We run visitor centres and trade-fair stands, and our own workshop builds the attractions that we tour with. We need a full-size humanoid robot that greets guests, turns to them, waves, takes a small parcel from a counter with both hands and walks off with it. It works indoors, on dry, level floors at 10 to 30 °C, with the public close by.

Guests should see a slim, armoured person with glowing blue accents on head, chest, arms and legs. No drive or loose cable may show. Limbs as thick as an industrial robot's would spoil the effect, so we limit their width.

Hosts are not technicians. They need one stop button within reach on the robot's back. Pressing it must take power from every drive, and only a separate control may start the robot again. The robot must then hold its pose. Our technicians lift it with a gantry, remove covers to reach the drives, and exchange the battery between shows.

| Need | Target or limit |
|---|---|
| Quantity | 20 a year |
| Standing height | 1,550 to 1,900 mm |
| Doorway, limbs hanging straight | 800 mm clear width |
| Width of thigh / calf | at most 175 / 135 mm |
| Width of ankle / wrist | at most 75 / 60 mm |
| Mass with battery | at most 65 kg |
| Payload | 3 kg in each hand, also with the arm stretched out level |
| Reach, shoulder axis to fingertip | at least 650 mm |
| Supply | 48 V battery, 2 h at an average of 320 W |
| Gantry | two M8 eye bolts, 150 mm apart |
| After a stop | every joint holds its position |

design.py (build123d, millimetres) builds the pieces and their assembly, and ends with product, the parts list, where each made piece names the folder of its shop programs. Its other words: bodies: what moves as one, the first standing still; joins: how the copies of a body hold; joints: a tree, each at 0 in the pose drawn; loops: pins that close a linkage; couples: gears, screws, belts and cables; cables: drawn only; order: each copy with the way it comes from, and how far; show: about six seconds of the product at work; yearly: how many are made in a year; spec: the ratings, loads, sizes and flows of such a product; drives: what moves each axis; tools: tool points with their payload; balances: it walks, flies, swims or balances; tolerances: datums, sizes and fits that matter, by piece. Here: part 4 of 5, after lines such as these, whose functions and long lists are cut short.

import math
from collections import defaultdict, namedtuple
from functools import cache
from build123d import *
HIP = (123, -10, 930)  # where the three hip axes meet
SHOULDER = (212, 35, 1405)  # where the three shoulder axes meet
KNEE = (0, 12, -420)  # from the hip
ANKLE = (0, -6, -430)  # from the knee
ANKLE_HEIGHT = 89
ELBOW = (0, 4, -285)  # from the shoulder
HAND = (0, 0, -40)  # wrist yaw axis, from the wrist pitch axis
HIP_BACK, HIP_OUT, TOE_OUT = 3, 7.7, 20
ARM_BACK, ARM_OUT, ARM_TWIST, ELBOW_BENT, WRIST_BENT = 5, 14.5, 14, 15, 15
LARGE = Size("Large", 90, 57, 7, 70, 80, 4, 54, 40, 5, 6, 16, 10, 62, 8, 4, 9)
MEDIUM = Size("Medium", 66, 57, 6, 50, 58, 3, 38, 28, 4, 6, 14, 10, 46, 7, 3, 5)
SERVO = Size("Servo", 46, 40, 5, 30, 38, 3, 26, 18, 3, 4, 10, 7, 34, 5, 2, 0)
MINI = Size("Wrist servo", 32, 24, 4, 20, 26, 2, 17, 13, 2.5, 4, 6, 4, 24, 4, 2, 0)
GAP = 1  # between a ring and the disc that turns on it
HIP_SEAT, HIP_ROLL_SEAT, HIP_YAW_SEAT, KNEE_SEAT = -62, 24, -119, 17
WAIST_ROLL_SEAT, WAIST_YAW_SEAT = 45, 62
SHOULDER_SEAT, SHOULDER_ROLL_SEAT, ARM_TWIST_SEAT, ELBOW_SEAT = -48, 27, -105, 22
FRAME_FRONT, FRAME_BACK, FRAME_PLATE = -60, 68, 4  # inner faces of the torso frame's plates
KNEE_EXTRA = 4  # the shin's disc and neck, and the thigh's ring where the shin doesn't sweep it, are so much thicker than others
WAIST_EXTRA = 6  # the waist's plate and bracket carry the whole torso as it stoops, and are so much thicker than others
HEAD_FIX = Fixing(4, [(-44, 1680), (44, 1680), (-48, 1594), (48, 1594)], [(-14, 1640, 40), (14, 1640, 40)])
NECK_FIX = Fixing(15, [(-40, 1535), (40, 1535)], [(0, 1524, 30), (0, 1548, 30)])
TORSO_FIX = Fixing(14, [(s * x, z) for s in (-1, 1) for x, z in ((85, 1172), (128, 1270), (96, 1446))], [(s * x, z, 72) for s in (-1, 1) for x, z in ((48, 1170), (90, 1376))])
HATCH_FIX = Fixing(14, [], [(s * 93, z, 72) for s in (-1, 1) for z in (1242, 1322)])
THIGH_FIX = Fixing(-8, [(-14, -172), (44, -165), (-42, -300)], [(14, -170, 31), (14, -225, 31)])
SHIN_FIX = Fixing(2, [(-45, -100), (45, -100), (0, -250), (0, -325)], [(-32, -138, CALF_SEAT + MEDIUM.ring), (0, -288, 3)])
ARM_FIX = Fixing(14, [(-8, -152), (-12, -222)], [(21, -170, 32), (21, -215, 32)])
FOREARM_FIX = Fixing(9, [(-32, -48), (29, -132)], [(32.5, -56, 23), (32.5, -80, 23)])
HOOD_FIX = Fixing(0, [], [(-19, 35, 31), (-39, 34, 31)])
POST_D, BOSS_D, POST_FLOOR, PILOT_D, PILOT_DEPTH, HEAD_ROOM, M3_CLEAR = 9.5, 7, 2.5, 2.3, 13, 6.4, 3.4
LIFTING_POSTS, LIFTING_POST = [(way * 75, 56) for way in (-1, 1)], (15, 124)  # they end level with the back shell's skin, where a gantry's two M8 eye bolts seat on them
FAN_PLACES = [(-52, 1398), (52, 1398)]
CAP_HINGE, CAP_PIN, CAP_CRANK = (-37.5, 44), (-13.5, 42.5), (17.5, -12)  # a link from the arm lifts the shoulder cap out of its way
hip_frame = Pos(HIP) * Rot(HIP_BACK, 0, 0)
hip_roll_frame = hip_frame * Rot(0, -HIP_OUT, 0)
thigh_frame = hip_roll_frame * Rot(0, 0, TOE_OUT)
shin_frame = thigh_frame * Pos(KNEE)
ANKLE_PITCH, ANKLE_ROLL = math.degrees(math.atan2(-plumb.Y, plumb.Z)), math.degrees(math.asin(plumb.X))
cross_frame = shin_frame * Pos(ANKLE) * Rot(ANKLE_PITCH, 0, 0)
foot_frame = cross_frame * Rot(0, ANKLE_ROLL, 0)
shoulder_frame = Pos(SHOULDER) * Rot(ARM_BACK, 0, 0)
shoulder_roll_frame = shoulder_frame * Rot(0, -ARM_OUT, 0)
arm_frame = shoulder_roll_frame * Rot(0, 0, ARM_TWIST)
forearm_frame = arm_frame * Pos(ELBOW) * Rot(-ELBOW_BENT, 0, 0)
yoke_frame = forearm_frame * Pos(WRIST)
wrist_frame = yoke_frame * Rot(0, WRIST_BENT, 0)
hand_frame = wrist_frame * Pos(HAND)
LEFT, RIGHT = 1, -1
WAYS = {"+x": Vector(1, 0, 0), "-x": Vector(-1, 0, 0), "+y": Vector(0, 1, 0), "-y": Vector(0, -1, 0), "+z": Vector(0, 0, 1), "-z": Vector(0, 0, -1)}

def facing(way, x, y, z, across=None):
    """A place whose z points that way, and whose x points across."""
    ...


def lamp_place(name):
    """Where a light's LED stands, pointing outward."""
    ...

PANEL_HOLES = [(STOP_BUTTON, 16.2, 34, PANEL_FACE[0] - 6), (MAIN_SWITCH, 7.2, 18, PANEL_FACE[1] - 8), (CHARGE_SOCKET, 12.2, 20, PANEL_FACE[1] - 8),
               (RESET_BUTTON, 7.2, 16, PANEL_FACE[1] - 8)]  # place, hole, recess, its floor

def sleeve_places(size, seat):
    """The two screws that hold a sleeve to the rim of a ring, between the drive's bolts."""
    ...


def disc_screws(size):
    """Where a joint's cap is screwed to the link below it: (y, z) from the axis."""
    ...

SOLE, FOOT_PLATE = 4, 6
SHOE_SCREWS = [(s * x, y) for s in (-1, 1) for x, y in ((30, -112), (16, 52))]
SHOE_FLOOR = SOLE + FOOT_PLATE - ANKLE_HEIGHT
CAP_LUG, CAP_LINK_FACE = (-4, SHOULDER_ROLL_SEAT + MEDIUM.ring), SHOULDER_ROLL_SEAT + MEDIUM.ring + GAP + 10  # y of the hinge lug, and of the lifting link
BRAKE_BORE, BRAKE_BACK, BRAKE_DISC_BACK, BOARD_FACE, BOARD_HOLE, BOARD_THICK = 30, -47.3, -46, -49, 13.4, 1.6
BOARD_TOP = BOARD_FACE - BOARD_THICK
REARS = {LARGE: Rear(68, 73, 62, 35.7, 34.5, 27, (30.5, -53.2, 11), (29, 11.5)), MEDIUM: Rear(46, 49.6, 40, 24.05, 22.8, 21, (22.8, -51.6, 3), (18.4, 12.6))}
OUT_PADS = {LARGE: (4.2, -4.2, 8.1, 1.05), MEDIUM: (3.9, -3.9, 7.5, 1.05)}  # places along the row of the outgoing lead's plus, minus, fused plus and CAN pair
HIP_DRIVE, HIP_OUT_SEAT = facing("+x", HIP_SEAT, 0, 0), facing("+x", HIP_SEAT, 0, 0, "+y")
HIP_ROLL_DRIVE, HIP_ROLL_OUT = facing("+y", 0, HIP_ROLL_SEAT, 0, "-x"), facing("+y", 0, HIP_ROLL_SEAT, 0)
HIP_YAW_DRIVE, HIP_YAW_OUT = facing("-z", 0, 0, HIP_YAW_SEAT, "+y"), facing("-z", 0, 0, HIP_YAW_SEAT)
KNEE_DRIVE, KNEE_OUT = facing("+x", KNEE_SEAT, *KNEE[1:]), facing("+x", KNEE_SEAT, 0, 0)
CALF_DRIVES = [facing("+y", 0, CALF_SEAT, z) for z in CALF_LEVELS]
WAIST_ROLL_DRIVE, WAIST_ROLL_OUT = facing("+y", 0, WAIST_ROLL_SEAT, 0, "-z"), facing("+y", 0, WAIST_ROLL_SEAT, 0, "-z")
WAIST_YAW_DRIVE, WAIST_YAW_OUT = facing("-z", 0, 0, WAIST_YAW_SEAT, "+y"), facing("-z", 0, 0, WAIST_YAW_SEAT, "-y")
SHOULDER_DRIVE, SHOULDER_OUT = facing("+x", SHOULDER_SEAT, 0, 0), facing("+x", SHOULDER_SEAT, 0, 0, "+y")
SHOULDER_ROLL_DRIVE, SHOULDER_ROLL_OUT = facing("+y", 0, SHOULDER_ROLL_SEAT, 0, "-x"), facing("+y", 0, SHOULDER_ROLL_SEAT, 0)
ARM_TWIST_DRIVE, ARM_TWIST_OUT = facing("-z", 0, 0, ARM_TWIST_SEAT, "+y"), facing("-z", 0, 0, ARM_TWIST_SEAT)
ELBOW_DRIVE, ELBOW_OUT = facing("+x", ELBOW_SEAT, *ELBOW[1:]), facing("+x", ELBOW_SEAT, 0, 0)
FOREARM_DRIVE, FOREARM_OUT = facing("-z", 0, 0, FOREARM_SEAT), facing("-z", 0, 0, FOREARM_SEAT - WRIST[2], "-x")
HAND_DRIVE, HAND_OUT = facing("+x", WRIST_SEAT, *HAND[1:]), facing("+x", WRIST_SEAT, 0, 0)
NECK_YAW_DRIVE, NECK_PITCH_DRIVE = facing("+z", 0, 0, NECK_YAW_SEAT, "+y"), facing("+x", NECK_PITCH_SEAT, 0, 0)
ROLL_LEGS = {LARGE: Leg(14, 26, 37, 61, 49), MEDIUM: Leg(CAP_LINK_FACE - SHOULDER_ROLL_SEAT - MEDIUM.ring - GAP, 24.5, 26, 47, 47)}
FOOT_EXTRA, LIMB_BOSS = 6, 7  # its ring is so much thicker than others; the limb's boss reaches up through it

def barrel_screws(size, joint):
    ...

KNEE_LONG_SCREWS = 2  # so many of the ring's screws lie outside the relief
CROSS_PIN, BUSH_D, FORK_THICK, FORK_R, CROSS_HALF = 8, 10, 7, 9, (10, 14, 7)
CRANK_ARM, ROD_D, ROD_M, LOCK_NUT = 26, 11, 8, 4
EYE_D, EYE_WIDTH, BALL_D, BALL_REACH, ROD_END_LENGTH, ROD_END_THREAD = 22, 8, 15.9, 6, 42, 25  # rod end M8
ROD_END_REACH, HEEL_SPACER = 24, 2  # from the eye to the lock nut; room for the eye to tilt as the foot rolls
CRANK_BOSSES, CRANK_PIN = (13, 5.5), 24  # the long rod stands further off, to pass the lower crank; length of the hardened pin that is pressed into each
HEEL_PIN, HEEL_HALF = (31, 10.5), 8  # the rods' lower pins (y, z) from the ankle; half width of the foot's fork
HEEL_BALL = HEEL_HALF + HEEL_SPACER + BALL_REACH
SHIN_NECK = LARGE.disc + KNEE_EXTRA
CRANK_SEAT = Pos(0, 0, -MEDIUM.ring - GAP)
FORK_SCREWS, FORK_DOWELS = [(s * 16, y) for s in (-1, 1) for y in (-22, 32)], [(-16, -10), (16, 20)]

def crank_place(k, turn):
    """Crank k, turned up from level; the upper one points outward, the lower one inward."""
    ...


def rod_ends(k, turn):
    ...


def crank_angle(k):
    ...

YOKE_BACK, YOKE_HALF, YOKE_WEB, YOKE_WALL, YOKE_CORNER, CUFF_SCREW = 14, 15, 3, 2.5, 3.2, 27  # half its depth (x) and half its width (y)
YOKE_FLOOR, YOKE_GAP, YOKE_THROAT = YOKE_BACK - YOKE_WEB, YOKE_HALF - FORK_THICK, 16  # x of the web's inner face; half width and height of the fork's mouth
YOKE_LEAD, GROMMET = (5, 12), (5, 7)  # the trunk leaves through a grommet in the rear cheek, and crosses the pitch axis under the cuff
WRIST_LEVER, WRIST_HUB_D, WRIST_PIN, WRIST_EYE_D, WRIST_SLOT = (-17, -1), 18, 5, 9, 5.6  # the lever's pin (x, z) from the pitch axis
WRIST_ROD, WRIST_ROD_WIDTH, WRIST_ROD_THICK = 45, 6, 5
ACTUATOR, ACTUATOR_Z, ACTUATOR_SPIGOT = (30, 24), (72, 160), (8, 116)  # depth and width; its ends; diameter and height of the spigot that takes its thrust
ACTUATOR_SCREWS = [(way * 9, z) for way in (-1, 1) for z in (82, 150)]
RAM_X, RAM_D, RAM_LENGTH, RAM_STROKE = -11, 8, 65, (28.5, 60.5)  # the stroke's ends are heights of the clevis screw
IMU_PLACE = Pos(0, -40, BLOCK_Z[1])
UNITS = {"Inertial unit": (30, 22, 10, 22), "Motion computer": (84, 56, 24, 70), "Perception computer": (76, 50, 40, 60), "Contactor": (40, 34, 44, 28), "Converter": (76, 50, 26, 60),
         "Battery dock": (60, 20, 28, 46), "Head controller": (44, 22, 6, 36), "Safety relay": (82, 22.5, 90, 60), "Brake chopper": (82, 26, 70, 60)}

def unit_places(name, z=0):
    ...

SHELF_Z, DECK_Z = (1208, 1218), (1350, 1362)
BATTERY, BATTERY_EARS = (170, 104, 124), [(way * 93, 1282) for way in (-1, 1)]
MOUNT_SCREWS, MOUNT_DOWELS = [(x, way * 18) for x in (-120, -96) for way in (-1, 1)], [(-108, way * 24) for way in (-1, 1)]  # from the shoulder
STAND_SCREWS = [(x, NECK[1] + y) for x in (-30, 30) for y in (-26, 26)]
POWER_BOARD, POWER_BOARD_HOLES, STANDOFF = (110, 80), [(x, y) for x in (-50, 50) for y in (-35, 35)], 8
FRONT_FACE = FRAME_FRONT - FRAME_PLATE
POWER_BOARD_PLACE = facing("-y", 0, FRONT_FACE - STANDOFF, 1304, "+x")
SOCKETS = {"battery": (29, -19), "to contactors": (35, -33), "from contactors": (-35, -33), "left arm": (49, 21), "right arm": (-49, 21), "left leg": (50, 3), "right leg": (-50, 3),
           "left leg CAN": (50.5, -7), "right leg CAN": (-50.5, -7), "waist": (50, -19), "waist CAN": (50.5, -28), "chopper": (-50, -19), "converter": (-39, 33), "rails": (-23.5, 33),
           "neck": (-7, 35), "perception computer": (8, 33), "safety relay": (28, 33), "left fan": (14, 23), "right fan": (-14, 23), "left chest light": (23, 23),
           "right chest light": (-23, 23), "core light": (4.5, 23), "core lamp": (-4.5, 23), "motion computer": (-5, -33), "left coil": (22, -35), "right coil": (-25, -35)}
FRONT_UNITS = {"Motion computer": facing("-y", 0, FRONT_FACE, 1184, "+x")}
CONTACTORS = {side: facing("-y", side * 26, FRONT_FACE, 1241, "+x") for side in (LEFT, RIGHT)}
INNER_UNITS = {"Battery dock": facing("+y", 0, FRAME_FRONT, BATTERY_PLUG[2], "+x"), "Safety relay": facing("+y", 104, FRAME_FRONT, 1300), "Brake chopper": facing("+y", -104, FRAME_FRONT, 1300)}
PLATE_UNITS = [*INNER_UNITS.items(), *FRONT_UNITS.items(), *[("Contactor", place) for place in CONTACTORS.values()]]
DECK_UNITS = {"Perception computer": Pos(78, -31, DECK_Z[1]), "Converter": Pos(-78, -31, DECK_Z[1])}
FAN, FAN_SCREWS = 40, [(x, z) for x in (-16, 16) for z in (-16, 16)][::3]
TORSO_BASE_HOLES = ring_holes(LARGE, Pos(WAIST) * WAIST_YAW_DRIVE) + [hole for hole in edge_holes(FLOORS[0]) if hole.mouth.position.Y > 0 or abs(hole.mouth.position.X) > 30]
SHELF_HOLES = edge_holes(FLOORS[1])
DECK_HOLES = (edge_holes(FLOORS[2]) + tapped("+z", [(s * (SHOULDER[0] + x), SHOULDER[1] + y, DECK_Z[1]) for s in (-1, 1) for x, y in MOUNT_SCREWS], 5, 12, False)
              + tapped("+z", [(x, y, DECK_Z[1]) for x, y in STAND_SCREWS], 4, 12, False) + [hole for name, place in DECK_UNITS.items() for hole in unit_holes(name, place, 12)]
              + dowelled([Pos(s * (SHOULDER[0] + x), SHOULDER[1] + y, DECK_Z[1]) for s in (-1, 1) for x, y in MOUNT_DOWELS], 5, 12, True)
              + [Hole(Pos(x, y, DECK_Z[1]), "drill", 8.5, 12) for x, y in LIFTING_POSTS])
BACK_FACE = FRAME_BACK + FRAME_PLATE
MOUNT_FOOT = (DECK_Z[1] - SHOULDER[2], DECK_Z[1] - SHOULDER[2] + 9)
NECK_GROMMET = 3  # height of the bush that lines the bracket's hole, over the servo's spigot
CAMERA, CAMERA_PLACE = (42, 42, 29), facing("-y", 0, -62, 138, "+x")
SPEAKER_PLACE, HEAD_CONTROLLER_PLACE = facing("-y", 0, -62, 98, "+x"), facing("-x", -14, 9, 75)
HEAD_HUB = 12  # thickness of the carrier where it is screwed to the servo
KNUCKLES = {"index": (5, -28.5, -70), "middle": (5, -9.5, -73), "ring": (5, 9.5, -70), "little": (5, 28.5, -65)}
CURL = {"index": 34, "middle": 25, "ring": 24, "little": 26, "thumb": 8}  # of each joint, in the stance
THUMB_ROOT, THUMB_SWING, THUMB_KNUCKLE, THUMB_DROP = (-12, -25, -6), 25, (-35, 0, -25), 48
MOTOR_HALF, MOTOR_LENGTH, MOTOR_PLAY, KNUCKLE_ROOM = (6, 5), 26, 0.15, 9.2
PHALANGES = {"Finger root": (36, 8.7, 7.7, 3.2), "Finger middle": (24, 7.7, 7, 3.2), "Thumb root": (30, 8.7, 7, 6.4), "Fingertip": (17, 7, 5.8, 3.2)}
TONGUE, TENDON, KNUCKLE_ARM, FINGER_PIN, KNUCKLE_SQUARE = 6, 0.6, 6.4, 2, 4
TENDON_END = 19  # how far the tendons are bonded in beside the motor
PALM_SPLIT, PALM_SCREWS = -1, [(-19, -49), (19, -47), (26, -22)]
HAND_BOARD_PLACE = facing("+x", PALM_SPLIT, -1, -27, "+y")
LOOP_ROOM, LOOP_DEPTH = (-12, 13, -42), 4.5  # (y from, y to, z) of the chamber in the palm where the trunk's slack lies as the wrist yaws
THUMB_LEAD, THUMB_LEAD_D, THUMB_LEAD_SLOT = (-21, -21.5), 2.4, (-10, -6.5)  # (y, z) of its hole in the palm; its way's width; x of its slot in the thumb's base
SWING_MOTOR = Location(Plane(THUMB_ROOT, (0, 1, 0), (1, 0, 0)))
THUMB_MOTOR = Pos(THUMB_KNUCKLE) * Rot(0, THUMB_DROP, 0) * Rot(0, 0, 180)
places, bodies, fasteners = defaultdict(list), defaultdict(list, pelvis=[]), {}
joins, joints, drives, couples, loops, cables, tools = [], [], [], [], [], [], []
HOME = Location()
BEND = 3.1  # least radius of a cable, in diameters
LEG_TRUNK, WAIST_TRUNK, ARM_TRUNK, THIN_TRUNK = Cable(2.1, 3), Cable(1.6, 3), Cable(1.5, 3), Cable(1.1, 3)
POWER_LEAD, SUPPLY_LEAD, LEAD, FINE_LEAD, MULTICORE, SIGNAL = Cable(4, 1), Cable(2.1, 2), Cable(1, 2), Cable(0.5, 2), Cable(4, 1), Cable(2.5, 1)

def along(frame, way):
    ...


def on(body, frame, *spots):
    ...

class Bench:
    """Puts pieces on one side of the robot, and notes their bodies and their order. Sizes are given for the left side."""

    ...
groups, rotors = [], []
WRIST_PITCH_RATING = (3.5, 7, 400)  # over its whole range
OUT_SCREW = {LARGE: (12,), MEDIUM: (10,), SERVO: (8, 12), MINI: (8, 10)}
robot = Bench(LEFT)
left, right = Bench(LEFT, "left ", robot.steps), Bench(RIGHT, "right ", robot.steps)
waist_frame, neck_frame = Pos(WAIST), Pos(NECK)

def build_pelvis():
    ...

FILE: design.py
def build_shin(side):
    """Shin, ankle and foot, built aside."""
    bench = side.aside()
    link = bench.put("*shin link", shin_frame, "shin")
    names, turns = ("outer crank", "inner crank"), [crank_angle(k) for k in (0, 1)]
    for k, name in enumerate(names):
        crank = crank_place(k, turns[k])
        bench.drive(name, MEDIUM, shin_frame * CALF_DRIVES[k], crank * CRANK_SEAT, "shin", name)
        arm = side.aside()
        lever = arm.put(name.capitalize(), crank, name)
        arm.put("Crank pin", crank * Pos(-CRANK_ARM, 0, MEDIUM.disc + CRANK_BOSSES[k] + 2 * BALL_REACH - 0.2), name, "+z", 30, pressed=lever)
        bench.bring(name, arm, crank, "+z")
        bench.bolt_on(MEDIUM, crank * CRANK_SEAT, name)
    for way in ("+x", "-x"):
        bench.put("Ankle bush", shin_frame * Pos(ANKLE) * facing(way, WAYS[way].X * (CROSS_HALF[0] + 1), 0, 0), "shin", "-z", 9, pressed=link)
    cross = bench.put("Ankle cross", cross_frame, "ankle", "-z", flip="x")
    reach = CROSS_HALF[0] + 1 + FORK_THICK
    bench.put("Pin 8x36", cross_frame * facing("+x", -reach, 0, 0), "ankle", "+z", 60, pressed=cross)
    foot = side.aside()
    fork = foot.put("Foot fork", foot_frame, "foot", flip="x")
    for way in ("+y", "-y"):
        foot.put("Ankle bush", foot_frame * facing(way, 0, WAYS[way].Y * (CROSS_HALF[1] + 1), 0), "foot", "-z", 9, pressed=fork)
    heel_seats = [foot_frame * facing(way, WAYS[way].X * HEEL_HALF, *HEEL_PIN) for way in ("+x", "-x")]
    for x, y in FORK_DOWELS:
        foot.put("Pin 5x14", foot_frame * Pos(x * side.side, y, SHOE_FLOOR - 5.5), "foot", "-z", 30, pressed=fork)
    bench.bring("foot fork", foot, foot_frame, "-z")
    for way in ("+y", "-y"):
        bench.put("Pin 8x18", cross_frame * facing(way, 0, WAYS[way].Y * CROSS_PIN / 2, 0), "ankle", "+z", 50, pressed=cross)
    # Both calf motors work each ankle axis: with one another for pitch, against one another for roll
    for drive, axis, other, arm in zip(drives[-2:], ("pitch", "roll"), ("roll", "pitch"), (CRANK_ARM, HEEL_BALL)):
        drive.update({"joint": f"{side.label}ankle {axis}", "with": f"{side.label}ankle {other}"}, **{key: round(2 * drive[key] * arm / CRANK_ARM) for key in ("rated", "peak")})
    side.joint("ankle pitch", "shin", "ankle", cross_frame, "+x", (-45 - ANKLE_PITCH, 30 - ANKLE_PITCH))
    side.joint("ankle roll", "ankle", "foot", foot_frame, "+y", (-18 - ANKLE_ROLL, 18 - ANKLE_ROLL))  # the rod ends tilt no further
    for k, name in enumerate(names):
        top, heel = rod_ends(k, turns[k])
        up, pushrod, bar = (top - heel).normalized(), name.replace("crank", "rod"), side.aside()
        pins = [crank_place(k, turns[k]) * Pos(-CRANK_ARM, 0, MEDIUM.disc + CRANK_BOSSES[k] + BALL_REACH), heel_seats[k] * Pos(0, 0, HEEL_SPACER + BALL_REACH)]
        bar.put(("Long", "Short")[k] + " ankle rod", Location(Plane(heel + up * (ROD_END_REACH + LOCK_NUT), z_dir=up)), pushrod)
        for pin, out, holder in zip(pins, (up, -up), (name, "foot")):
            eye = Location(Plane(pin.position, out, along(pin, "+z") - out * along(pin, "+z").dot(out)))
            bar.put("Lock nut", eye * facing("-x", -ROD_END_REACH, 0, 0), pushrod, "-z", 20)
            bar.step([side.copy("Rod end", eye, pushrod), side.copy("Rod end ball", pin, holder)], eye, "+x", 30)
        bench.bring(pushrod, bar, pins[0], "+z", 60)
        bench.screws("ISO7380 M5x6", [pins[0] * Pos(0, 0, BALL_REACH)], name)
        side.joint(name, "shin", name, crank_place(k, turns[k]), "+z" if k else "-z", (-60 - turns[k], 60 - turns[k]))
        side.joint(pushrod, name, pushrod, Pos(top), up, (-30, 30), "ball")
        loops.append({"between": [side.body(pushrod), side.body("foot")], "at": side.point(Pos(heel)), "axis": side.way(HOME, up), "type": "ball"})
    for seat in heel_seats:
        bench.step([side.copy("Heel spacer", seat, "foot")], foot_frame, "+y", 30)
    bench.put("Heel axle", heel_seats[0] * Pos(0, 0, -HEEL_HALF), "foot", "+z", 50, pressed=fork)  # drawn in by its thread, through both eyes
    for seat in heel_seats:
        bench.screws("ISO7380 M5x6", [seat * Pos(0, 0, HEEL_SPACER + 2 * BALL_REACH)], "foot")
    for way in ("+x", "-x"):
        bench.put("Ankle cap", shin_frame * Pos(ANKLE) * facing(way, WAYS[way].X * reach, 0, 0), "shin", "+z", 40, glued=link)
    upper = side.aside()
    shoe = upper.put("Shoe", foot_frame, "foot", flip="x")
    for piece, way in (("*shoe plate", (1, 0, 1)), ("Right shoe plate" if side.side == LEFT else "Left shoe plate", (-1, 0, 1)), ("Instep plate", (0, 0, 1))):
        upper.put(piece, foot_frame, "foot", way, 60, "x", glued=shoe)
    bench.bring("shoe", upper, foot_frame, "-z")
    plate = bench.put("Foot plate", foot_frame * Pos(0, 0, SOLE - ANKLE_HEIGHT), "foot", "-z", flip="x")
    for name, spots in (("ISO7380 M5x14", FORK_SCREWS), ("TAPPING 2.9x13", SHOE_SCREWS)):
        bench.screws(name, [foot_frame * facing("-z", x, y, SOLE - ANKLE_HEIGHT) for x, y in spots], "foot")
    bench.put("Sole", foot_frame * Pos(0, 0, -ANKLE_HEIGHT), "foot", "-z", flip="x", glued=plate)
    return bench


def build_twist(side, name, size, frame, below, roll_out, drive, out, link):
    """The roll link with its twist module, at hip or shoulder; the shoulder's gets its sleeve too."""
    bench = side.aside()
    bench.put(link, frame, name + " roll", flip="x")
    bench.drive(name + (" yaw" if size == LARGE else " twist"), size, frame * drive, below * out, name + " roll", "thigh" if size == LARGE else "upper arm",
                way=[(0, 0, -11), (-100, 0, 0)], extra=FOOT_EXTRA)
    if size == MEDIUM:
        fit_sleeve(bench, "*shoulder sleeve", size, frame, ARM_TWIST_SEAT, "shoulder roll")
    side.bring(name + " roll link", bench, frame, "+y")
    side.bolt_on(size, frame * roll_out, name + " roll")


def build_hinge(side, name, size, frame, below, joint, drive, out, upper, lower, bench, extra=0, long_screws=LARGE.count):
    """The knee or elbow module, its covers, and the limb below it."""
    side.drive(name, size, frame * drive, below * out, upper, lower, extra=extra, long_screws=long_screws)
    barrel = side.put(f"*{name} barrel", frame * Pos(joint), upper, "-x", 80)
    side.screws("ISO7380 M3x8", [frame * facing("-x", x - POST_FLOOR, y, z) for x, y, z in barrel_screws(size, joint)], upper)
    side.bring(lower, bench, below, "+x", 100)
    side.bolt_on(size, below * out, lower, size.disc + extra, length=OUT_SCREW[size][0] + extra)
    side.put(f"*{name} disc", below, lower, "+x", 40)
    side.screws("ISO7380 M3x8", [below * out * Pos(z, -y, size.ring + GAP + size.disc + extra + POST_FLOOR) for y, z in disc_screws(size)], lower)
    return barrel


def fit_sleeve(side, piece, size, frame, seat, body):
    side.put(piece, frame, body, "-z", 120)
    for place in sleeve_places(size, seat):
        side.screws("ISO7380 M3x6", [frame * place * Pos(0, 0, POST_FLOOR)], body)


def build_leg(side):
    side.joint("hip pitch", "pelvis", "hip", hip_frame, "+x", (-120 - HIP_BACK, 30 - HIP_BACK))
    side.joint("hip roll", "hip", "hip roll", hip_frame, "-y", (-30 - HIP_OUT, 45 - HIP_OUT))
    side.joint("hip yaw", "hip roll", "thigh", thigh_frame, "+z", (-20 - TOE_OUT, 45 - TOE_OUT))
    side.joint("knee", "thigh", "shin", shin_frame, "+x", (0, 130))
    side.put("Hip bracket", hip_frame, "hip", "+x", flip="z")
    side.bolt_on(LARGE, hip_frame * HIP_OUT_SEAT, "hip")
    side.drive("hip roll", LARGE, hip_frame * HIP_ROLL_DRIVE, hip_roll_frame * HIP_ROLL_OUT, "hip", "hip roll")
    build_twist(side, "hip", LARGE, hip_roll_frame, thigh_frame, HIP_ROLL_OUT, HIP_YAW_DRIVE, HIP_YAW_OUT, "Hip roll link")
    side.put("*hip hood", hip_frame, "hip", "+x")
    side.close(hip_frame, HOOD_FIX, "hip")
    fit_sleeve(side, "*hip collar", LARGE, hip_roll_frame, HIP_YAW_SEAT, "hip roll")
    side.put("*thigh link", thigh_frame, "thigh", "-z", 40)
    side.bolt_on(LARGE, thigh_frame * HIP_YAW_OUT, "thigh", LARGE.disc + LIMB_BOSS, False, 25)
    build_hinge(side, "knee", LARGE, thigh_frame, shin_frame, KNEE, KNEE_DRIVE, KNEE_OUT, "thigh", "shin", build_shin(side), KNEE_EXTRA, KNEE_LONG_SCREWS)
    panel = side.put("*inner thigh panel", thigh_frame, "thigh", "-x", 30)
    bench = side.aside()
    cover = bench.put("*hip plate cover", thigh_frame, "thigh")
    glow = bench.put("*hip light", thigh_frame, "thigh", "+z", glued=cover)
    bench.put("Blue LED", thigh_frame * lamp_place("hip light"), "thigh", "-z", 12, glued=glow)
    side.bring("hip plate cover", bench, thigh_frame, "+x")
    bench = side.aside()
    bench.light("thigh light", thigh_frame, "thigh", bench.put("*thigh shell", thigh_frame, "thigh", glued=[panel, cover]))
    side.bring("thigh front", bench, thigh_frame, "-y")
    side.put("*hamstring shell", thigh_frame, "thigh", "+y")
    side.close(thigh_frame, THIGH_FIX, "thigh")
    bench = side.aside()
    shell = bench.put("*shin shell", shin_frame, "shin")
    bench.put("*ankle tongue", shin_frame, "shin", "+y", 60, glued=shell)
    for name in ("outer shin light", "inner shin light"):
        bench.light(name, shin_frame, "shin", shell)
    bench.put("*knee plate", shin_frame, "shin", "-y", 40, glued=bench.put("*kneecap", shin_frame, "shin", "-y", 80, glued=shell))
    side.bring("shin front", bench, shin_frame, "-y")
    side.put("*calf shell", shin_frame, "shin", "+y")
    side.close(shin_frame, SHIN_FIX, "shin")


def build_torso():
    def edge_screws(bench, way, y, floors):
        spots = [hole.mouth.position for holes in floors for hole in holes if hole.kind == "tap" and hole.d == 4 and (along(hole.mouth, "+z") - WAYS[way]).length < 0.01]
        bench.screws("ISO4762 M4x10", [facing(way, spot.X, y, spot.Z) for spot in spots], "torso")

    def fit_units(bench, units, thickness, length):
        for name, place in units:
            bench.put(name, place, "torso", "+z", 60)
            bench.screws(f"ISO4762 M3x{length}", [place * spot * Rot(180, 0, 0) for spot in unit_places(name, -thickness)], "torso")

    bench = robot.aside()
    plate = bench.put("Front plate", HOME, "torso")
    for x, y in POWER_BOARD_HOLES:
        bench.put("Standoff", POWER_BOARD_PLACE * Pos(x, y, -STANDOFF - FRAME_PLATE), "torso", "-z", 30, pressed=plate)
    fit_units(bench, PLATE_UNITS, FRAME_PLATE, 10)
    bench.put("Power board", POWER_BOARD_PLACE, "torso", "+z", 40)
    bench.screws("ISO4762 M3x8", [POWER_BOARD_PLACE * Pos(x, y, BOARD_THICK) for x, y in POWER_BOARD_HOLES], "torso")
    robot.bring("front plate", bench, HOME, "-y")
    edge_screws(robot, "-y", FRONT_FACE, [TORSO_BASE_HOLES])
    robot.put("Battery shelf", HOME, "torso", "+y", 160)
    edge_screws(robot, "-y", FRONT_FACE, [SHELF_HOLES])
    deck = robot.aside()
    floor = deck.put("Shoulder deck", HOME, "torso")
    fit_units(deck, DECK_UNITS.items(), DECK_Z[1] - DECK_Z[0], 18)
    for side in (left, right):
        bench = Bench(side.side, side.label, deck.steps)
        for x, y in MOUNT_DOWELS:
            bench.put("Pin 5x14", Pos(SHOULDER) * Pos(x, y, MOUNT_FOOT[0] - 8), "torso", "+z", 30, pressed=floor)
        bench.put("Shoulder mount", Pos(SHOULDER), "torso", "+z")
        bench.screws("ISO4762 M5x12", [Pos(SHOULDER) * Pos(x, y, MOUNT_FOOT[1] - 5) for x, y in MOUNT_SCREWS], "torso")
        bench.drive("shoulder pitch", MEDIUM, Pos(SHOULDER) * SHOULDER_DRIVE, shoulder_frame * SHOULDER_OUT, "torso", "shoulder")
    stand = robot.aside()
    stand.put("Neck stand", neck_frame, "torso")
    stand.drive("neck yaw", SERVO, neck_frame * NECK_YAW_DRIVE, neck_frame * NECK_YAW_DRIVE, "torso", "neck")
    deck.bring("neck stand", stand, HOME, "+z")
    deck.screws("ISO4762 M4x16", [Pos(x, y, DECK_Z[1] + 6) for x, y in STAND_SCREWS], "torso")
    robot.bring("shoulder deck", deck, HOME, "+z")
    edge_screws(robot, "-y", FRONT_FACE, [DECK_HOLES])
    robot.put("Back plate", HOME, "torso", "+y")
    edge_screws(robot, "+y", BACK_FACE, [TORSO_BASE_HOLES, SHELF_HOLES, DECK_HOLES])
    for x, z in FAN_PLACES:
        robot.put("Fan", facing("+y", x, BACK_FACE, z, "+x"), "torso", "+z", 40)
        robot.screws("ISO4762 M3x14", [facing("+y", x + u, BACK_FACE + 10, z + v) for u, v in FAN_SCREWS], "torso")


def cover_torso():
    bench = robot.aside()
    chest = bench.put("Chest shell", HOME, "torso")
    bench.put("Rib plate", HOME, "torso", "-y", 160, glued=chest)
    breast, collar = (bench.put(piece, HOME, "torso", "-y", 160, glued=chest) for piece in ("Breastplate", "Collar plate"))
    for side in (LEFT, RIGHT):
        Bench(side, "", bench.steps).light("chest light", HOME, "torso", breast)
    bench.light("core light", HOME, "torso", collar, "Core light")
    bench.light("core lamp", HOME, "torso", breast, "Core lamp")
    robot.bring("chest", bench, HOME, "-y", 170)
    bench = robot.aside()
    bench.put("Back shell", HOME, "torso")
    for piece, ((x, z), _, _, floor) in zip(("Stop button", "Main switch", "Charge socket", "Reset button"), PANEL_HOLES):
        bench.put(piece, facing("+y", x, floor, z), "torso", "+z", 50)
        bench.put(piece + " nut", facing("-y", x, floor - 3, z), "torso", "+z", 40)
    robot.bring("back", bench, HOME, "+y", 150)
    robot.close(HOME, TORSO_FIX, "torso", "ISO7380 M3x6")
    for x, y in LIFTING_POSTS:  # the back shell can't slide over them; their screws are reached through the battery's bay
        out = math.copysign(1, x)
        robot.put("Lifting post", Pos(x, y, DECK_Z[1]), "torso", [(0, 0, 100), (out * 2.5, 0, 25), (out * 100, 0, 50)])  # past the head, within the play of the shell's hole
        robot.screws("ISO7380 M8x25", [facing("-z", x, y, DECK_Z[0])], "torso")
    robot.put("Battery", HOME, "torso", "+y", 200)
    robot.screws("ISO4762 M4x8", [facing("+y", x, BACK_FACE + 3, z) for x, z in BATTERY_EARS], "torso")
    robot.put("Battery hatch", HOME, "torso", "+y", 80)
    robot.close(HOME, HATCH_FIX, "torso", "ISO7380 M3x6")


def build_head():
    robot.joint("neck yaw", "torso", "neck", neck_frame, "+z", (-60, 60))
    robot.joint("neck pitch", "neck", "head", neck_frame, "+x", (-25, 35))
    bracket = robot.put("Neck bracket", neck_frame, "neck", "+z")
    robot.put("Neck grommet", neck_frame * NECK_YAW_DRIVE * Pos(0, 0, SERVO.ring + GAP + SERVO.disc - NECK_GROMMET), "neck", "+z", 20, pressed=bracket)
    robot.bolt_on(SERVO, neck_frame * NECK_YAW_DRIVE, "neck")
    robot.drive("neck pitch", SERVO, neck_frame * NECK_PITCH_DRIVE, neck_frame * NECK_PITCH_DRIVE, "neck", "head")
    bench = robot.aside()
    carrier = bench.put("Head carrier", neck_frame, "head")
    bench.put("Depth camera", neck_frame * CAMERA_PLACE, "head", "+z", 40)
    bench.screws("ISO4762 M3x8", [neck_frame * CAMERA_PLACE * facing("-z", x, 0, -4) for x in (-10, 10)], "head")
    bench.put("Speaker", neck_frame * SPEAKER_PLACE, "head", "+z", 40, glued=carrier)
    bench.put("Head controller", neck_frame * HEAD_CONTROLLER_PLACE, "head", "+z", 40)
    bench.screws("TAPPING 2.9x13", [neck_frame * HEAD_CONTROLLER_PLACE * spot for spot in unit_places("Head controller", UNITS["Head controller"][2])], "head")
    robot.bring("head carrier", bench, HOME, [(6, 0, 0), (0, 0, 120)])
    robot.bolt_on(SERVO, neck_frame * NECK_PITCH_DRIVE, "head", HEAD_HUB, False, 18)
    robot.put("Throat cover", HOME, "head", "-y")
    robot.put("Nape cover", HOME, "head", "+y")
    robot.close(HOME, NECK_FIX, "head", "TAPPING 2.9x13")
    front, rear = robot.aside(), robot.aside()
    face, skull = front.put("Face shell", HOME, "head"), rear.put("Skull", HOME, "head")
    for piece in ("Jaw", "Visor"):
        front.put(piece, HOME, "head", "-y", 100, glued=face)
    for side in (LEFT, RIGHT):
        Bench(side, "", front.steps).light("eye", HOME, "head", face)
        ears = Bench(side, "", rear.steps)
        ears.light("ear light", HOME, "head", ears.put("*ear", HOME, "head", "+x", 40, glued=skull))
    robot.bring("face", front, HOME, "-y")
    robot.bring("skull", rear, HOME, "+y", 140)
    robot.close(HOME, HEAD_FIX, "head", "TAPPING 2.9x13")


def finger_drive(bench, name, motor, bone, on, holder, way, travel):
    """A gearmotor bonded in its pocket, and the joint that it turns."""
    pair = [bench.copy("Finger motor", motor, on), bench.copy("Finger motor output", bone, name)]
    bench.step(pair, motor, way, 40)
    joins.append([pair[0], holder, "glue"])
    bench.joint(name, on, name, motor, "+y", travel)
    drives.append({"joint": bench.label + name, "by": pair, "rated": 0.4, "peak": 0.9, "speed": 200, "brake": True})
    return pair[1]

def build_finger(bench, name, motor, base, holder, way, bones):
    curl = CURL[name]
    frame, travel = motor * Rot(0, curl, 0), (-curl, 90 - curl)
    hub = finger_drive(bench, name, motor, frame, base, holder, way, travel)
    finger, chain = bench.aside(), []
    for k, bone in enumerate(bones):
        body = name + ("" if k == 0 else " tip" if bone == "Fingertip" else " middle")
        chain.append((body, finger.put(bone, frame, body, "-z", 30), frame))
        if k:
            finger.put("Pin 2x12", frame * facing("+y", 0, -6, 0), body, "+z", 25, glued=chain[k][1])
            bench.joint(body, chain[k - 1][0], body, frame, "+y", travel)
            couples.append({"follows": bench.label + body, "drive": bench.label + name, "ratio": 1, "cable": True})
        frame = frame * Pos(0, 0, -PHALANGES[bone][0]) * Rot(0, curl, 0)
    finger.put("Grip pad", chain[-1][2], chain[-1][0], "-x", 12, glued=chain[-1][1])
    for over in (-1, 1):  # each tendon passes one side of the knuckle, crosses, and passes the other side of the outer joints
        arms = [over * KNUCKLE_ARM] + [-over * PHALANGES[bone][3] for bone in bones[:-1]]
        route = on(base, motor, (arms[0], 0, TENDON_END), (arms[0], 0, 7))
        for (body, _, place), arm in zip(chain, arms):
            route += on(body, place * Rot(0, -curl / 2, 0), (arm * (1.25 if arm * over < 0 else 1.08), 0, 0))
        bench.wire(TENDON, route + on(chain[-1][0], chain[-1][2], (-over * 3, 0, -14)), "white plastic")
        if len(bones) == 3:  # a second pair, from the root to the tip, makes the two outer joints turn alike
            route = on(chain[0][0], chain[0][2], (over * 4.6, 0.4, -20))
            for (body, _, place), arm in zip(chain[1:], (-arms[1], arms[2])):
                route += on(body, place * Rot(0, -curl / 2, 0), (arm * (1.25 if arm * over < 0 else 1.08), 0.4, 0))
            bench.wire(TENDON, route + on(chain[-1][0], chain[-1][2], (-over * 3, 0.4, -14)), "white plastic")
    bench.bring(name, finger, chain[0][2], "-z", 40)
    bench.put("Knuckle shaft", chain[0][2] * facing("+y", 0, -8, 0, "+x"), name, "-z" if name in ("index", "middle") else "+z", 30, glued=[chain[0][1], hub])


def build_hand(side):
    bench = side.aside()
    back = bench.put("*hand back", hand_frame, "hand")
    bench.put("Hand flange", hand_frame * HAND_OUT * Pos(0, 0, MINI.ring + GAP), "hand", "+x", 60, glued=back)
    for name in ("middle", "ring", "index", "little"):
        build_finger(bench, name, hand_frame * Pos(KNUCKLES[name]), "hand", back, "-z", ["Finger root", "Finger middle", "Fingertip"])
    lit = side.aside()
    lit.light("hand light", hand_frame, "hand", back)
    bench.bring("hand light", lit, hand_frame, "+x", 30)
    bench.put("Hand driver", hand_frame * HAND_BOARD_PLACE, "hand", "-z", 20, glued=back)
    base_frame = hand_frame * Pos(THUMB_ROOT) * Rot(0, 0, THUMB_SWING)
    bench.put("*palm", hand_frame, "hand", "-x", 40)
    bench.screws("TAPPING 2.2x9.5", [hand_frame * facing("-x", PALM_SPLIT - 3, y, z) for y, z in PALM_SCREWS], "hand")
    hub = finger_drive(bench, "thumb swing", hand_frame * SWING_MOTOR, hand_frame * SWING_MOTOR * Rot(0, THUMB_SWING - 90, 0), "hand", back, "-z", (-THUMB_SWING, 90 - THUMB_SWING))
    thumb = side.aside()
    base = thumb.put("Thumb base", base_frame, "thumb swing")
    build_finger(thumb, "thumb", base_frame * THUMB_MOTOR, "thumb swing", base, "-z", ["Thumb root", "Fingertip"])
    bench.bring("thumb base", thumb, base_frame, "-x", 40)
    bench.put("Knuckle shaft", base_frame * Pos(0, 0, -8), "thumb swing", "+z", 30, glued=[base, hub])
    return bench


lever_pin = (Rot(0, WRIST_BENT, 0) * Pos(WRIST_LEVER[0], 0, WRIST_LEVER[1])).position  # both in the yoke's frame
clevis_pin = Vector(RAM_X, 0, lever_pin.Z + math.sqrt(WRIST_ROD ** 2 - (RAM_X - lever_pin.X) ** 2))


def fit_wrist_actuator(bench):
    """It goes into the yoke's open side once the yoke is bolted on, with its clevis over the rod's eye."""
    clevis, (rated, peak, speed) = yoke_frame * Pos(clevis_pin), WRIST_PITCH_RATING
    pair = [bench.copy("Wrist actuator case", yoke_frame, "forearm twist"), bench.copy("Wrist actuator ram", clevis, "wrist ram", "x")]
    bench.step(pair, yoke_frame, "-x", 50)
    bench.screws("ISO7380 M3x8", [yoke_frame * facing("+x", YOKE_BACK, y, z) for y, z in ACTUATOR_SCREWS], "forearm twist")
    bench.put("Clevis screw", clevis * facing("-y", 0, WRIST_SLOT / 2, 0), "wrist ram", "+z", 40)
    bench.joint("wrist ram", "forearm twist", "wrist ram", clevis, "+z", [z - clevis_pin.Z for z in RAM_STROKE], "slide")
    bench.joint("wrist rod", "wrist", "wrist rod", yoke_frame * Pos(lever_pin), "+y")
    loops.append({"between": [bench.body("wrist rod"), bench.body("wrist ram")], "at": bench.point(clevis), "axis": bench.way(clevis, "+y")})
    drives.append({"joint": bench.label + "wrist pitch", "by": pair, "rated": rated, "peak": peak, "speed": speed, "brake": False})


def build_forearm(side):
    """Forearm, wrist and hand, built aside."""
    lever = side.aside()
    link = lever.put("*wrist link", wrist_frame, "wrist")
    lever.put("Wrist rod", yoke_frame * Location(Plane(lever_pin, clevis_pin - lever_pin, WAYS["+y"])) * Pos(0, 0, -WRIST_ROD_THICK / 2), "wrist rod", "+x", 30)
    lever.put("Pin 5x14", yoke_frame * Pos(lever_pin) * facing("+y", 0, -7, 0), "wrist", "-z", 30, pressed=link)
    wrist = side.aside()
    yoke = wrist.put("Wrist yoke", yoke_frame, "forearm twist")
    for way in ("+y", "-y"):
        wrist.put("Wrist bush", yoke_frame * facing(way, 0, WAYS[way].Y * YOKE_GAP, 0), "forearm twist", [(0, 0, -7.2), (-30, 0, 0)], pressed=yoke)
    wrist.put("Wrist grommet", yoke_frame * facing("+y", YOKE_LEAD[0], YOKE_GAP, YOKE_LEAD[1]), "forearm twist", "+z", 20, pressed=yoke)
    wrist.bring("wrist lever", lever, yoke_frame, "-z", 80)
    wrist.put("Pin 8x30", yoke_frame * facing("+y", 0, -YOKE_HALF, 0), "wrist", "+z", 40, pressed=link)
    wrist.drive("wrist yaw", MINI, wrist_frame * HAND_DRIVE, hand_frame * HAND_OUT, "wrist", "hand")
    wrist.put("Wrist cuff", yoke_frame, "forearm twist", "+z", 200, "x")
    wrist.screws("ISO7380 M3x8", [yoke_frame * facing("+y", 0, YOKE_HALF + POST_FLOOR, CUFF_SCREW)], "forearm twist")
    bench = side.aside()
    bench.put("*forearm link", forearm_frame, "forearm")
    bench.drive("forearm twist", SERVO, forearm_frame * FOREARM_DRIVE, yoke_frame * FOREARM_OUT, "forearm", "forearm twist")
    bench.bring("wrist", wrist, forearm_frame, "-z", 40)
    bench.bolt_on(SERVO, yoke_frame * FOREARM_OUT, "forearm twist", sunk=False)
    fit_wrist_actuator(bench)
    bench.bring("hand", build_hand(side), hand_frame, [(2.8, 0, 0), (0, 0, -60)])
    bench.bolt_on(MINI, hand_frame * HAND_OUT, "hand", sunk=False)
    tools.append({"on": f"{side.hand} hand back-1", "at": side.point(hand_frame, (-25, 0, -45)), "payload_kg": 3})
    return bench


def build_arm(side):
    side.joint("shoulder pitch", "torso", "shoulder", shoulder_frame, "+x", (-160 - ARM_BACK, 50 - ARM_BACK))
    side.joint("shoulder roll", "shoulder", "shoulder roll", shoulder_frame, "-y", (-10 - ARM_OUT, 120 - ARM_OUT))
    side.joint("shoulder twist", "shoulder roll", "upper arm", arm_frame, "+z", (-90 - ARM_TWIST, 90 - ARM_TWIST))
    side.joint("elbow", "upper arm", "forearm", forearm_frame, "-x", (-ELBOW_BENT, 130 - ELBOW_BENT))
    side.joint("forearm twist", "forearm", "forearm twist", yoke_frame, "+z", (-90, 90))
    side.joint("wrist pitch", "forearm twist", "wrist", yoke_frame, "+y", (-60 - WRIST_BENT, 60 - WRIST_BENT))
    side.joint("wrist yaw", "wrist", "hand", hand_frame, "+x", (-30, 30))
    side.put("*shoulder bracket", shoulder_frame, "shoulder", "+x")
    side.bolt_on(MEDIUM, shoulder_frame * SHOULDER_OUT, "shoulder")
    side.drive("shoulder roll", MEDIUM, shoulder_frame * SHOULDER_ROLL_DRIVE, shoulder_roll_frame * SHOULDER_ROLL_OUT, "shoulder", "shoulder roll")
    build_twist(side, "shoulder", MEDIUM, shoulder_roll_frame, arm_frame, SHOULDER_ROLL_OUT, ARM_TWIST_DRIVE, ARM_TWIST_OUT, "Shoulder roll link")
    side.put("*upper arm link", arm_frame, "upper arm", "-z", 40)
    side.bolt_on(MEDIUM, arm_frame * ARM_TWIST_OUT, "upper arm", MEDIUM.disc + LIMB_BOSS, False, 20)
    barrel = build_hinge(side, "elbow", MEDIUM, arm_frame, forearm_frame, ELBOW, ELBOW_DRIVE, ELBOW_OUT, "upper arm", "forearm", build_forearm(side))
    side.put("*elbow plate", arm_frame * Pos(ELBOW), "upper arm", "-y", 40, glued=barrel)
    for frame, body, fixing, front, rear, lights in ((arm_frame, "upper arm", ARM_FIX, "*biceps shell", "*triceps shell", ("outer arm light", "inner arm light")),
                                                     (forearm_frame, "forearm", FOREARM_FIX, "*forearm shell", "*forearm back", ("forearm light", "outer forearm light"))):
        bench = side.aside()
        shell = bench.put(front, frame, body)
        for name in lights:
            bench.light(name, frame, body, shell)
        if fixing is ARM_FIX:
            bench.put("*biceps plate", frame, body, "-y", 40, glued=shell)
        side.bring(body + " front", bench, frame, "-y", 70)
        side.put(rear, frame, body, "+y", 70)
        side.close(frame, fixing, body)
    crank, pin, hinge = (frame * facing("+y", x, CAP_LINK_FACE, z) for frame, (x, z) in ((shoulder_roll_frame, CAP_CRANK), (shoulder_frame, CAP_PIN), (shoulder_frame, CAP_HINGE)))
    side.put("Cap link", Location(Plane(crank.position, pin.position - crank.position, along(crank, "+z"))) * Pos(0, 0, 0.1), "cap link", "+z", 40)
    side.put("Shoulder screw", crank, "shoulder roll", "+z", 40)
    cap = side.put("*shoulder cap", shoulder_frame, "shoulder cap", "+x")
    side.put("Pin 4x50", hinge * Pos(0, 0, CAP_LUG[0] - 7 - CAP_LINK_FACE), "shoulder cap", "+z", 80, glued=cap)
    side.put("Pin 4x10", pin, "shoulder cap", "+z", 40, glued=cap)
    side.joint("shoulder cap", "shoulder", "shoulder cap", hinge, "-z", (-15, 92))
    side.joint("cap link", "shoulder roll", "cap link", crank, "+z")
    loops.append({"between": [side.body("cap link"), side.body("shoulder cap")], "at": side.point(pin, (0, 0, 1.6)), "axis": side.way(pin, "+z")})


# ---------------------------------------------------------------- cables
# The corners of each run between its two ends, in the frame of the link that it lies in; the other runs are straight
RUNS = {
    "battery plus": [(75, -68, 1260)], "battery minus": [(77, -70, 1291)], "mirror contacts": [(66, -64, 1254)], "safety relay": [(55, -85, 1334)], "stop button": [(61, 32, 1357)],
    "reset button": [(89, 38, 1206)], "main switch": [(-37, -31, 1217)], "charge socket": [(43, -33, 1216)], "chopper": [(-63, -83, 1285)], "rails": [(-41, -83, 1361)],
    "network": [(68, -76, 1257)], "left fan": [(19, -77, 1356), (36, -4, 1400), (49, 72, 1427)], "right fan": [(19, -77, 1357), (31, -21, 1386), (51, 74, 1414)],
    "neck yaw": [(-5, -77, 1358)], "neck pitch": [(-27, 16, -20)], "head controller": [(-30, 2, 26)], "to the neck": [(9, -13, 1382)],
    "under the neck": [(-36, -8, -27), (-36, 0, 0)], "camera": [(-18, -39, 77), (-29, -63, 124)], "speaker": [(-26, -63, 96)], "right eye": [(-34, -22, 1593)], "left eye": [(-21, 4, 1570), (23, -27, 1582)],
    "left ear light": [(-17, 34, 1582), (22, 36, 1590)], "waist yaw": [(70, -49, 1245), (40, -34, 1215), (13, 14, 1207)], "waist roll": [(0, -32, -49)],
    "inertial unit": [(-3, -26, 1101), (6, -37, 1047)], "left leg": [(68, -56, 1271), (39, -41, 1267)], "left hip pitch": [(0, -27, 1068), (5, -19, 1026), (3, -11, 990)],
    "right leg": [(67, -59, 1279), (-4, -42, 1232)], "right hip pitch": [(1, -31, 1064), (12, -11, 993)], "outer crank": [(35, -1, -49), (5, -11, -59)], "inner crank": [(0, -45, -150)],
    "knee": [(-28, 8, -350)], "left pelvis light": [(7, -28, 967), (13, -50, 959)], "left hip light": [(-30, -8, -334), (8, -35, -199), (23, -45, -147), (48, -24, 32)],
    "left thigh light": [(-33, 1, -374), (5, -33, -297)], "left outer shin light": [(20, -37, -151)], "left inner shin light": [(-15, -34, -147)],
    "left shoulder pitch": [(69, -70, 1380), (78, -57, 1404), (106, 19, 1429)], "forearm twist": [(34, 0, -43)], "left outer arm light": [(-24, 12, -234)],
    "left inner arm light": [(-31, 1, -248)], "forearm light": [(-18, -16, -55)], "outer forearm light": [(14, -20, -55), (22, -20, -98), (23, -6, -166)], "hand light": [(1, -16, -15)],
    "right pelvis light": [(-1, -30, 950)], "right hip light": [(-40, 10, -375), (-20, -5, -307), (8, -36, -194), (24, -46, -145), (48, -22, 32)],
    "right thigh light": [(-32, 13, -372), (4, -33, -302)], "right outer shin light": [(21, -42, -163)], "right inner shin light": [(-17, -44, -157)],
    "right shoulder pitch": [(64, -78, 1358), (78, -57, 1390), (106, 19, 1429)], "right outer arm light": [(-26, 15, -238)], "right inner arm light": [(-31, 17, -255)],
}
OVER_COVER, IN_SHAFT, IN_GROOVE = -57.2, 2, 2  # level of a lead behind a module; how far it runs off the shaft's axis, and above a groove's floor
SOCKET_DEPTH, PLUG_HEIGHT = 8, 20  # on the power board
SERVO_ENTRY = 30  # degrees over the wrist yaw axis, where the hand's edge doesn't reach the trunk


def plugged(body, seat, size, reach=0):
    """Straight into a driver's socket, from so far off its axis."""
    mouth, level, _ = REARS[size].socket
    return on(body, seat, (reach or size.d / 2 + 4, 0, level), (mouth, 0, level))


def soldered(body, seat, size, level=OVER_COVER):
    """From the pads of a driver's outgoing lead, through the cover's slot."""
    return on(body, seat, (-REARS[size].out_r, 0, BOARD_FACE), (-REARS[size].out_r, 0, level))


def out_pads(size, fused=False):
    plus, minus, behind_fuse, _ = OUT_PADS[size]
    return minus, 0, behind_fuse if fused else plus


def leaving(size, case, seat, body, out, thickness=0):
    """From a driver through its module, to the groove in the link on the output."""
    floor = size.ring + GAP + (thickness or size.disc) - size.disc + 3
    return soldered(case, seat, size) + on(case, seat, (IN_SHAFT, 0, OVER_COVER)) + on(body, out, (IN_SHAFT, 0, floor + IN_GROOVE))


def run(bench, name, cable, start, body, frame, end, pads=()):
    bench.lay(cable, start + on(body, frame, *RUNS.get(name, [])) + end, pads)


def lamp(name, body, frame=HOME):
    return on(body, frame * lamp_place(name), (0, 0, -4))


def light_up(side, name, size, seat, body, frame, pin=0):
    """From a driver's light socket, which lies on the other hand in a module of the right side."""
    (mouth, y), level = REARS[size].lights, BOARD_TOP - 1.4
    start = on(body, seat, (mouth, side.side * y + pin, level), (mouth + 7, side.side * y + pin, level))
    run(side, side.label + name, LEAD, start, body, frame, lamp(name, body, frame))


def board_plug(name, cable, x=0, y=0):
    """Straight out of a socket of the power board."""
    height = PLUG_HEIGHT / 2 if cable.d < 1.5 else PLUG_HEIGHT
    return on("torso", POWER_BOARD_PLACE * Pos(SOCKETS[name]), (x, y, SOCKET_DEPTH), (x, y, height + BEND * cable.d))


def terminal(name, way, u, v, cable, place=None):
    """Straight out of one face of a unit in the torso; (u, v) on that face, as for prism."""
    width, depth, height, _ = UNITS[name]
    face = {"x": Vector(WAYS[way].X * width / 2, u, v), "y": Vector(u, WAYS[way].Y * depth / 2, v), "z": Vector(u, v, height)}[way[1]]
    return on("torso", place or (FRONT_UNITS | DECK_UNITS | INNER_UNITS)[name], face, face + WAYS[way] * (BEND * cable.d + 2))


def wire_torso():
    def link(name, cable, start, end):
        run(robot, name, cable, start, "torso", HOME, end[::-1])

    def panel(k, depth):
        (x, z), _, _, floor = PANEL_HOLES[k]
        return on("torso", HOME, (x, floor - depth, z), (x, floor - depth - 12, z))

    def contactor(side, way, u, v, cable):
        return terminal("Contactor", way, u, v, cable, CONTACTORS[side])

    for name, pin, post in (("battery plus", -3.6, 5), ("battery minus", 3.6, -5)):
        link(name, POWER_LEAD, terminal("Battery dock", "+x", post, 14, POWER_LEAD), board_plug("battery", POWER_LEAD, 0, pin))
    for name, side in (("to contactors", LEFT), ("from contactors", RIGHT)):
        robot.lay(POWER_LEAD, board_plug(name, POWER_LEAD)[:1] + contactor(side, "+y", 9 * side, 8 + STANDOFF, POWER_LEAD)[:1])
    for cable, level in ((POWER_LEAD, 30), (LEAD, 8)):  # the two contactors in series, and their mirror contacts
        robot.lay(cable, contactor(LEFT, "-x", 0, level, cable)[:1] + contactor(RIGHT, "+x", 0, level, cable)[:1])
    for bench in (left, right):
        link(bench.label + "coil", LEAD, board_plug(bench.label + "coil", LEAD), contactor(bench.side, "+y", -2 * bench.side, 34, LEAD))
    link("mirror contacts", LEAD, contactor(LEFT, "+x", 0, 8, LEAD), terminal("Safety relay", "-x", 0, 12, LEAD))
    link("safety relay", MULTICORE, board_plug("safety relay", MULTICORE), terminal("Safety relay", "-y", 28, 16, MULTICORE))
    link("stop button", SIGNAL, panel(0, 28), terminal("Safety relay", "+z", 30, 0, SIGNAL))
    link("reset button", LEAD, panel(3, 19), terminal("Safety relay", "-x", 0, 78, LEAD))
    link("main switch", LEAD, panel(1, 19), terminal("Battery dock", "+y", -22, 22, LEAD))
    link("charge socket", SUPPLY_LEAD, panel(2, 18), terminal("Battery dock", "+y", 22, 22, SUPPLY_LEAD))
    link("chopper", SUPPLY_LEAD, board_plug("chopper", SUPPLY_LEAD), terminal("Brake chopper", "+y", -15, 16, SUPPLY_LEAD))
    link("converter", SUPPLY_LEAD, board_plug("converter", SUPPLY_LEAD), terminal("Converter", "-y", 6, 10, SUPPLY_LEAD))
    link("rails", MULTICORE, board_plug("rails", MULTICORE), terminal("Converter", "-y", 28, 10, MULTICORE))
    link("motion computer", MULTICORE, board_plug("motion computer", MULTICORE), terminal("Motion computer", "+y", 0, 12, MULTICORE))
    link("perception computer", SUPPLY_LEAD, board_plug("perception computer", SUPPLY_LEAD), terminal("Perception computer", "-y", -28, 14, SUPPLY_LEAD))
    link("network", SIGNAL, terminal("Motion computer", "+x", 18, 12, SIGNAL), terminal("Perception computer", "-y", 4, 10, SIGNAL))
    for name in ("core light", "core lamp"):
        link(name, LEAD, board_plug(name, LEAD), lamp(name, "torso"))
    for side in (left, right):
        run(side, side.label + "fan", LEAD, board_plug("left fan", LEAD), "torso", HOME, on("torso", HOME, (FAN_PLACES[1][0], BACK_FACE + 5, FAN_PLACES[1][1] + FAN / 2)))
        run(side, side.label + "chest light", LEAD, board_plug("left chest light", LEAD), "torso", HOME, lamp("chest light", "torso"))


def wire_head():
    def controller(x, y):
        return on("head", neck_frame * HEAD_CONTROLLER_PLACE, (x, y, 3))

    yaw, pitch, back = neck_frame * NECK_YAW_DRIVE, neck_frame * NECK_PITCH_DRIVE, -SERVO.length
    run(robot, "neck yaw", THIN_TRUNK, board_plug("neck", THIN_TRUNK), "torso", HOME, on("torso", yaw, (-15, 0, back - 6), (-15, 0, back)))
    loop = on("torso", yaw, (15, 0, back), (15, 0, back - 6), (1.4, 0, back - 6)) + on("neck", yaw, (1.4, 0, 14))
    run(robot, "neck pitch", THIN_TRUNK, loop, "neck", neck_frame, on("neck", pitch, (-12, 0, back - 4), (-12, 0, back)))
    run(robot, "head controller", THIN_TRUNK, on("neck", pitch, (0, 12, back), (0, 12, back - 5), (0, 0, back - 5)), "head", neck_frame, controller(-22, 0))
    rising = terminal("Perception computer", "-x", 5, 14, SIGNAL) + on("torso", HOME, *RUNS["to the neck"]) + on("torso", yaw, (-1.3, 0, back - 14)) + on("neck", yaw, (-1.3, 0, 15))
    rising += on("neck", neck_frame, *RUNS["under the neck"])  # both leads to the head cross on the pitch axis, behind the servo
    run(robot, "camera", SIGNAL, rising, "head", neck_frame, on("head", neck_frame * CAMERA_PLACE, (-CAMERA[0] / 2, 0, 10)))
    run(robot, "speaker", LEAD, controller(10, -11), "head", neck_frame, on("head", neck_frame * SPEAKER_PLACE, (-14, 0, 3)))
    for side, name, y in ((right, "eye", -7.5), (left, "eye", -2.5), (left, "ear light", 2.5), (right, "ear light", 7.5)):  # each light has its own output
        end = [(body, Vector(side.side * spot.X, spot.Y, spot.Z)) for body, spot in lamp(name, "head")]
        run(robot, side.label + name, LEAD, controller(22, y), "head", HOME, end)


def wire_waist():
    """Three trunks lie one behind the other in the yaw shaft; the legs' go on through the roll shaft."""
    yaw, roll, floor = waist_frame * WAIST_YAW_DRIVE, waist_frame * WAIST_ROLL_DRIVE, WAIST_ROLL_SEAT + LARGE.ring + GAP + WAIST_EXTRA + 3
    run(robot, "waist yaw", WAIST_TRUNK, board_plug("waist", WAIST_TRUNK), "torso", HOME, plugged("torso", yaw, LARGE))
    over, y, under = OVER_COVER - 0.8, -2.9, WAIST_YAW_SEAT - 19.5
    start = soldered("torso", yaw, LARGE, over) + on("torso", yaw, (y, 0, over)) + on("waist", waist_frame, (0, y, under), (0, -32, under))
    run(robot, "waist roll", WAIST_TRUNK, start, "pelvis", waist_frame, plugged("pelvis", roll, LARGE), out_pads(LARGE))
    run(robot, "inertial unit", ARM_TRUNK, soldered("pelvis", roll, LARGE), "pelvis", HOME, on("pelvis", IMU_PLACE, (0, 0, 16), (0, 0, 10)), out_pads(LARGE, True))
    for side, layer in ((left, 0), (right, LEG_TRUNK.d + 0.1)):
        y, level, top = 1.2 - layer, over - 4.2 + layer, WAIST_YAW_SEAT - 12.8 - layer
        through = (on("torso", yaw, (-32 - 5 * layer, 0, level), (y, 0, level)) + on("waist", waist_frame, (0, y, top), (0, floor + 3.5 - layer, top), (0, floor + 3.5 - layer, layer - 2.2))
                   + on("pelvis", roll, (2.2 - layer, 0, OVER_COVER - 1 - layer)))
        down = board_plug("left leg", LEG_TRUNK) + on("torso", HOME, *RUNS[side.label + "leg"])
        run(side, side.label + "hip pitch", LEG_TRUNK, down + through, "pelvis", HOME, plugged("pelvis", Pos(HIP) * HIP_DRIVE, LARGE))


def wire_chain(side, size, cable, case, seat, links):
    """From each module through its shaft and along the link on its output, to the next."""
    for name, body, frame, out, thickness, drive, reach in links:
        run(side, name, cable, leaving(size, case, seat, body, frame * out, thickness), body, frame, plugged(body, frame * drive, size, reach), out_pads(size))
        case, seat = body, frame * drive


def wire_leg(side):
    hip, knee, (upper, lower) = Pos(HIP) * HIP_DRIVE, thigh_frame * KNEE_DRIVE, (shin_frame * seat for seat in CALF_DRIVES)
    wire_chain(side, LARGE, LEG_TRUNK, "pelvis", hip, [("hip roll", "hip", hip_frame, HIP_OUT_SEAT, 0, HIP_ROLL_DRIVE, 0),
                                                       ("hip yaw", "hip roll", hip_roll_frame, HIP_ROLL_OUT, ROLL_LEGS[LARGE].thickness, HIP_YAW_DRIVE, 0),
                                                       ("knee", "thigh", thigh_frame, HIP_YAW_OUT, 3 * LARGE.disc + LIMB_BOSS, KNEE_DRIVE, 44)])
    run(side, "outer crank", ARM_TRUNK, leaving(LARGE, "thigh", knee, "shin", shin_frame * KNEE_OUT, SHIN_NECK), "shin", shin_frame, plugged("shin", upper, MEDIUM), out_pads(LARGE, True))
    run(side, "inner crank", ARM_TRUNK, soldered("shin", upper, MEDIUM), "shin", shin_frame, plugged("shin", lower, MEDIUM, 29), out_pads(MEDIUM))
    light_up(side, "pelvis light", LARGE, hip, "pelvis", HOME)
    for name, pin in (("hip light", 1), ("thigh light", -1)):
        light_up(side, name, LARGE, knee, "thigh", thigh_frame, pin)
    for name, pin in (("outer shin light", -1), ("inner shin light", 1)):
        light_up(side, name, MEDIUM, lower, "shin", shin_frame, pin)


def wire_arm(side):
    pitch, elbow, twist, back = Pos(SHOULDER) * SHOULDER_DRIVE, arm_frame * ELBOW_DRIVE, forearm_frame * FOREARM_DRIVE, -SERVO.length
    run(side, side.label + "shoulder pitch", ARM_TRUNK, board_plug("left arm", ARM_TRUNK), "torso", HOME, plugged("torso", pitch, MEDIUM))
    wire_chain(side, MEDIUM, ARM_TRUNK, "torso", pitch, [("shoulder roll", "shoulder", shoulder_frame, SHOULDER_OUT, 0, SHOULDER_ROLL_DRIVE, 36),
                                                         ("shoulder twist", "shoulder roll", shoulder_roll_frame, SHOULDER_ROLL_OUT, ROLL_LEGS[MEDIUM].thickness, ARM_TWIST_DRIVE, 42),
                                                         ("elbow", "upper arm", arm_frame, ARM_TWIST_OUT, 3 * MEDIUM.disc + LIMB_BOSS, ELBOW_DRIVE, 0)])
    run(side, "forearm twist", THIN_TRUNK, leaving(MEDIUM, "upper arm", elbow, "forearm", forearm_frame * ELBOW_OUT), "forearm", forearm_frame,
        on("forearm", twist, (8, 12, back - 10), (8, 12, back)), out_pads(MEDIUM, True))
    for name, pin in (("outer arm light", 1), ("inner arm light", -1)):
        light_up(side, name, MEDIUM, elbow, "upper arm", arm_frame, pin)
    for name, x in (("forearm light", -10), ("outer forearm light", -6)):
        run(side, name, LEAD, on("forearm", twist, (x, 12, back), (x, 12, back - 5)), "forearm", forearm_frame, lamp(name, "forearm", forearm_frame))
    side.lay(THIN_TRUNK, on("forearm", twist, (-16, 0, back), (-16, 0, back - 6), (0, 0, back - 6)) + on("forearm twist", yoke_frame, (0, 0, ACTUATOR_Z[1])))
    (x, z), face = YOKE_LEAD, MINI.d / 2 + 0.8  # under the cuff
    side.lay(THIN_TRUNK, on("forearm twist", yoke_frame, (x, 0, ACTUATOR_Z[0]), (x, 0, z), (x, face, z)) + on("wrist", wrist_frame, (0, face, 0), (0, face, HAND[2] + 13))
             + on("wrist", hand_frame * Rot(SERVO_ENTRY, 0, 0), (0, MINI.d / 2, 0)))
    x, bottom = PALM_SPLIT - LOOP_DEPTH / 2, LOOP_ROOM[2] + 3
    side.lay(THIN_TRUNK, on("wrist", hand_frame, (x, 0, -MINI.d / 2)) + on("hand", hand_frame, (x, 0, bottom), (x, 10, bottom), (x, 10, -31), (PALM_SPLIT, 10, -24)))
    for _, y, z in KNUCKLES.values():  # the position sensors' cores run beside the motors' leads, and are not drawn
        side.lay(FINE_LEAD, on("hand", hand_frame, (0.7, y / 12, -34), (0.7, y / 12, -40.2), (0.7, y * 0.8, -40.2), (0.7, y * 0.92, min(z + MOTOR_LENGTH, -41))))
    run(side, "thumb swing", FINE_LEAD, on("hand", hand_frame, (0.7, -16, -20)), "hand", hand_frame, on("hand", hand_frame * SWING_MOTOR, (0, -5, 12.7)))
    run(side, "hand light", FINE_LEAD, on("hand", hand_frame, (1.5, -15, -20)), "hand", hand_frame, lamp("hand light", "hand", hand_frame))
    base, slot, (y, z) = hand_frame * Pos(THUMB_ROOT) * Rot(0, 0, THUMB_SWING), sum(THUMB_LEAD_SLOT) / 2, THUMB_LEAD  # the thumb's lead crosses on the axis of its swing
    side.lay(FINE_LEAD, on("hand", hand_frame, (1, -17, z), (1, y, z), (-5, y, z), (*THUMB_ROOT[:2], z)) + on("thumb swing", base, (0, 0, -12), (slot, 0, -12), (slot, 0, -1))
             + on("thumb swing", base * THUMB_MOTOR, (0, 0, MOTOR_LENGTH)))


def build_robot():
    build_pelvis()
    build_leg(left)
    build_leg(right)
    build_torso()
    build_head()
    cover_torso()
    build_arm(left)
    build_arm(right)
    wire_torso()
    wire_head()
    wire_waist()
    for side in (left, right):
        wire_leg(side)
        wire_arm(side)
    for bench, name, case, seat, ratio, gear in rotors:
        axis = next(joint["axis"] for joint in joints if joint["name"] == bench.label + name)
        joints.append({"name": bench.label + name + " rotor", "type": "hinge", "on": bench.body(case), "moves": bench.body(name + " rotor"), "at": bench.point(seat, (0, 0, -26)), "axis": axis})
        couples.append({"follows": bench.label + name + " rotor", "drive": bench.label + name, "ratio": ratio, "between": [gear[2], gear[1]], "unit": True})


def copies(piece, shape):
    return [place * shape for place in places[piece]]
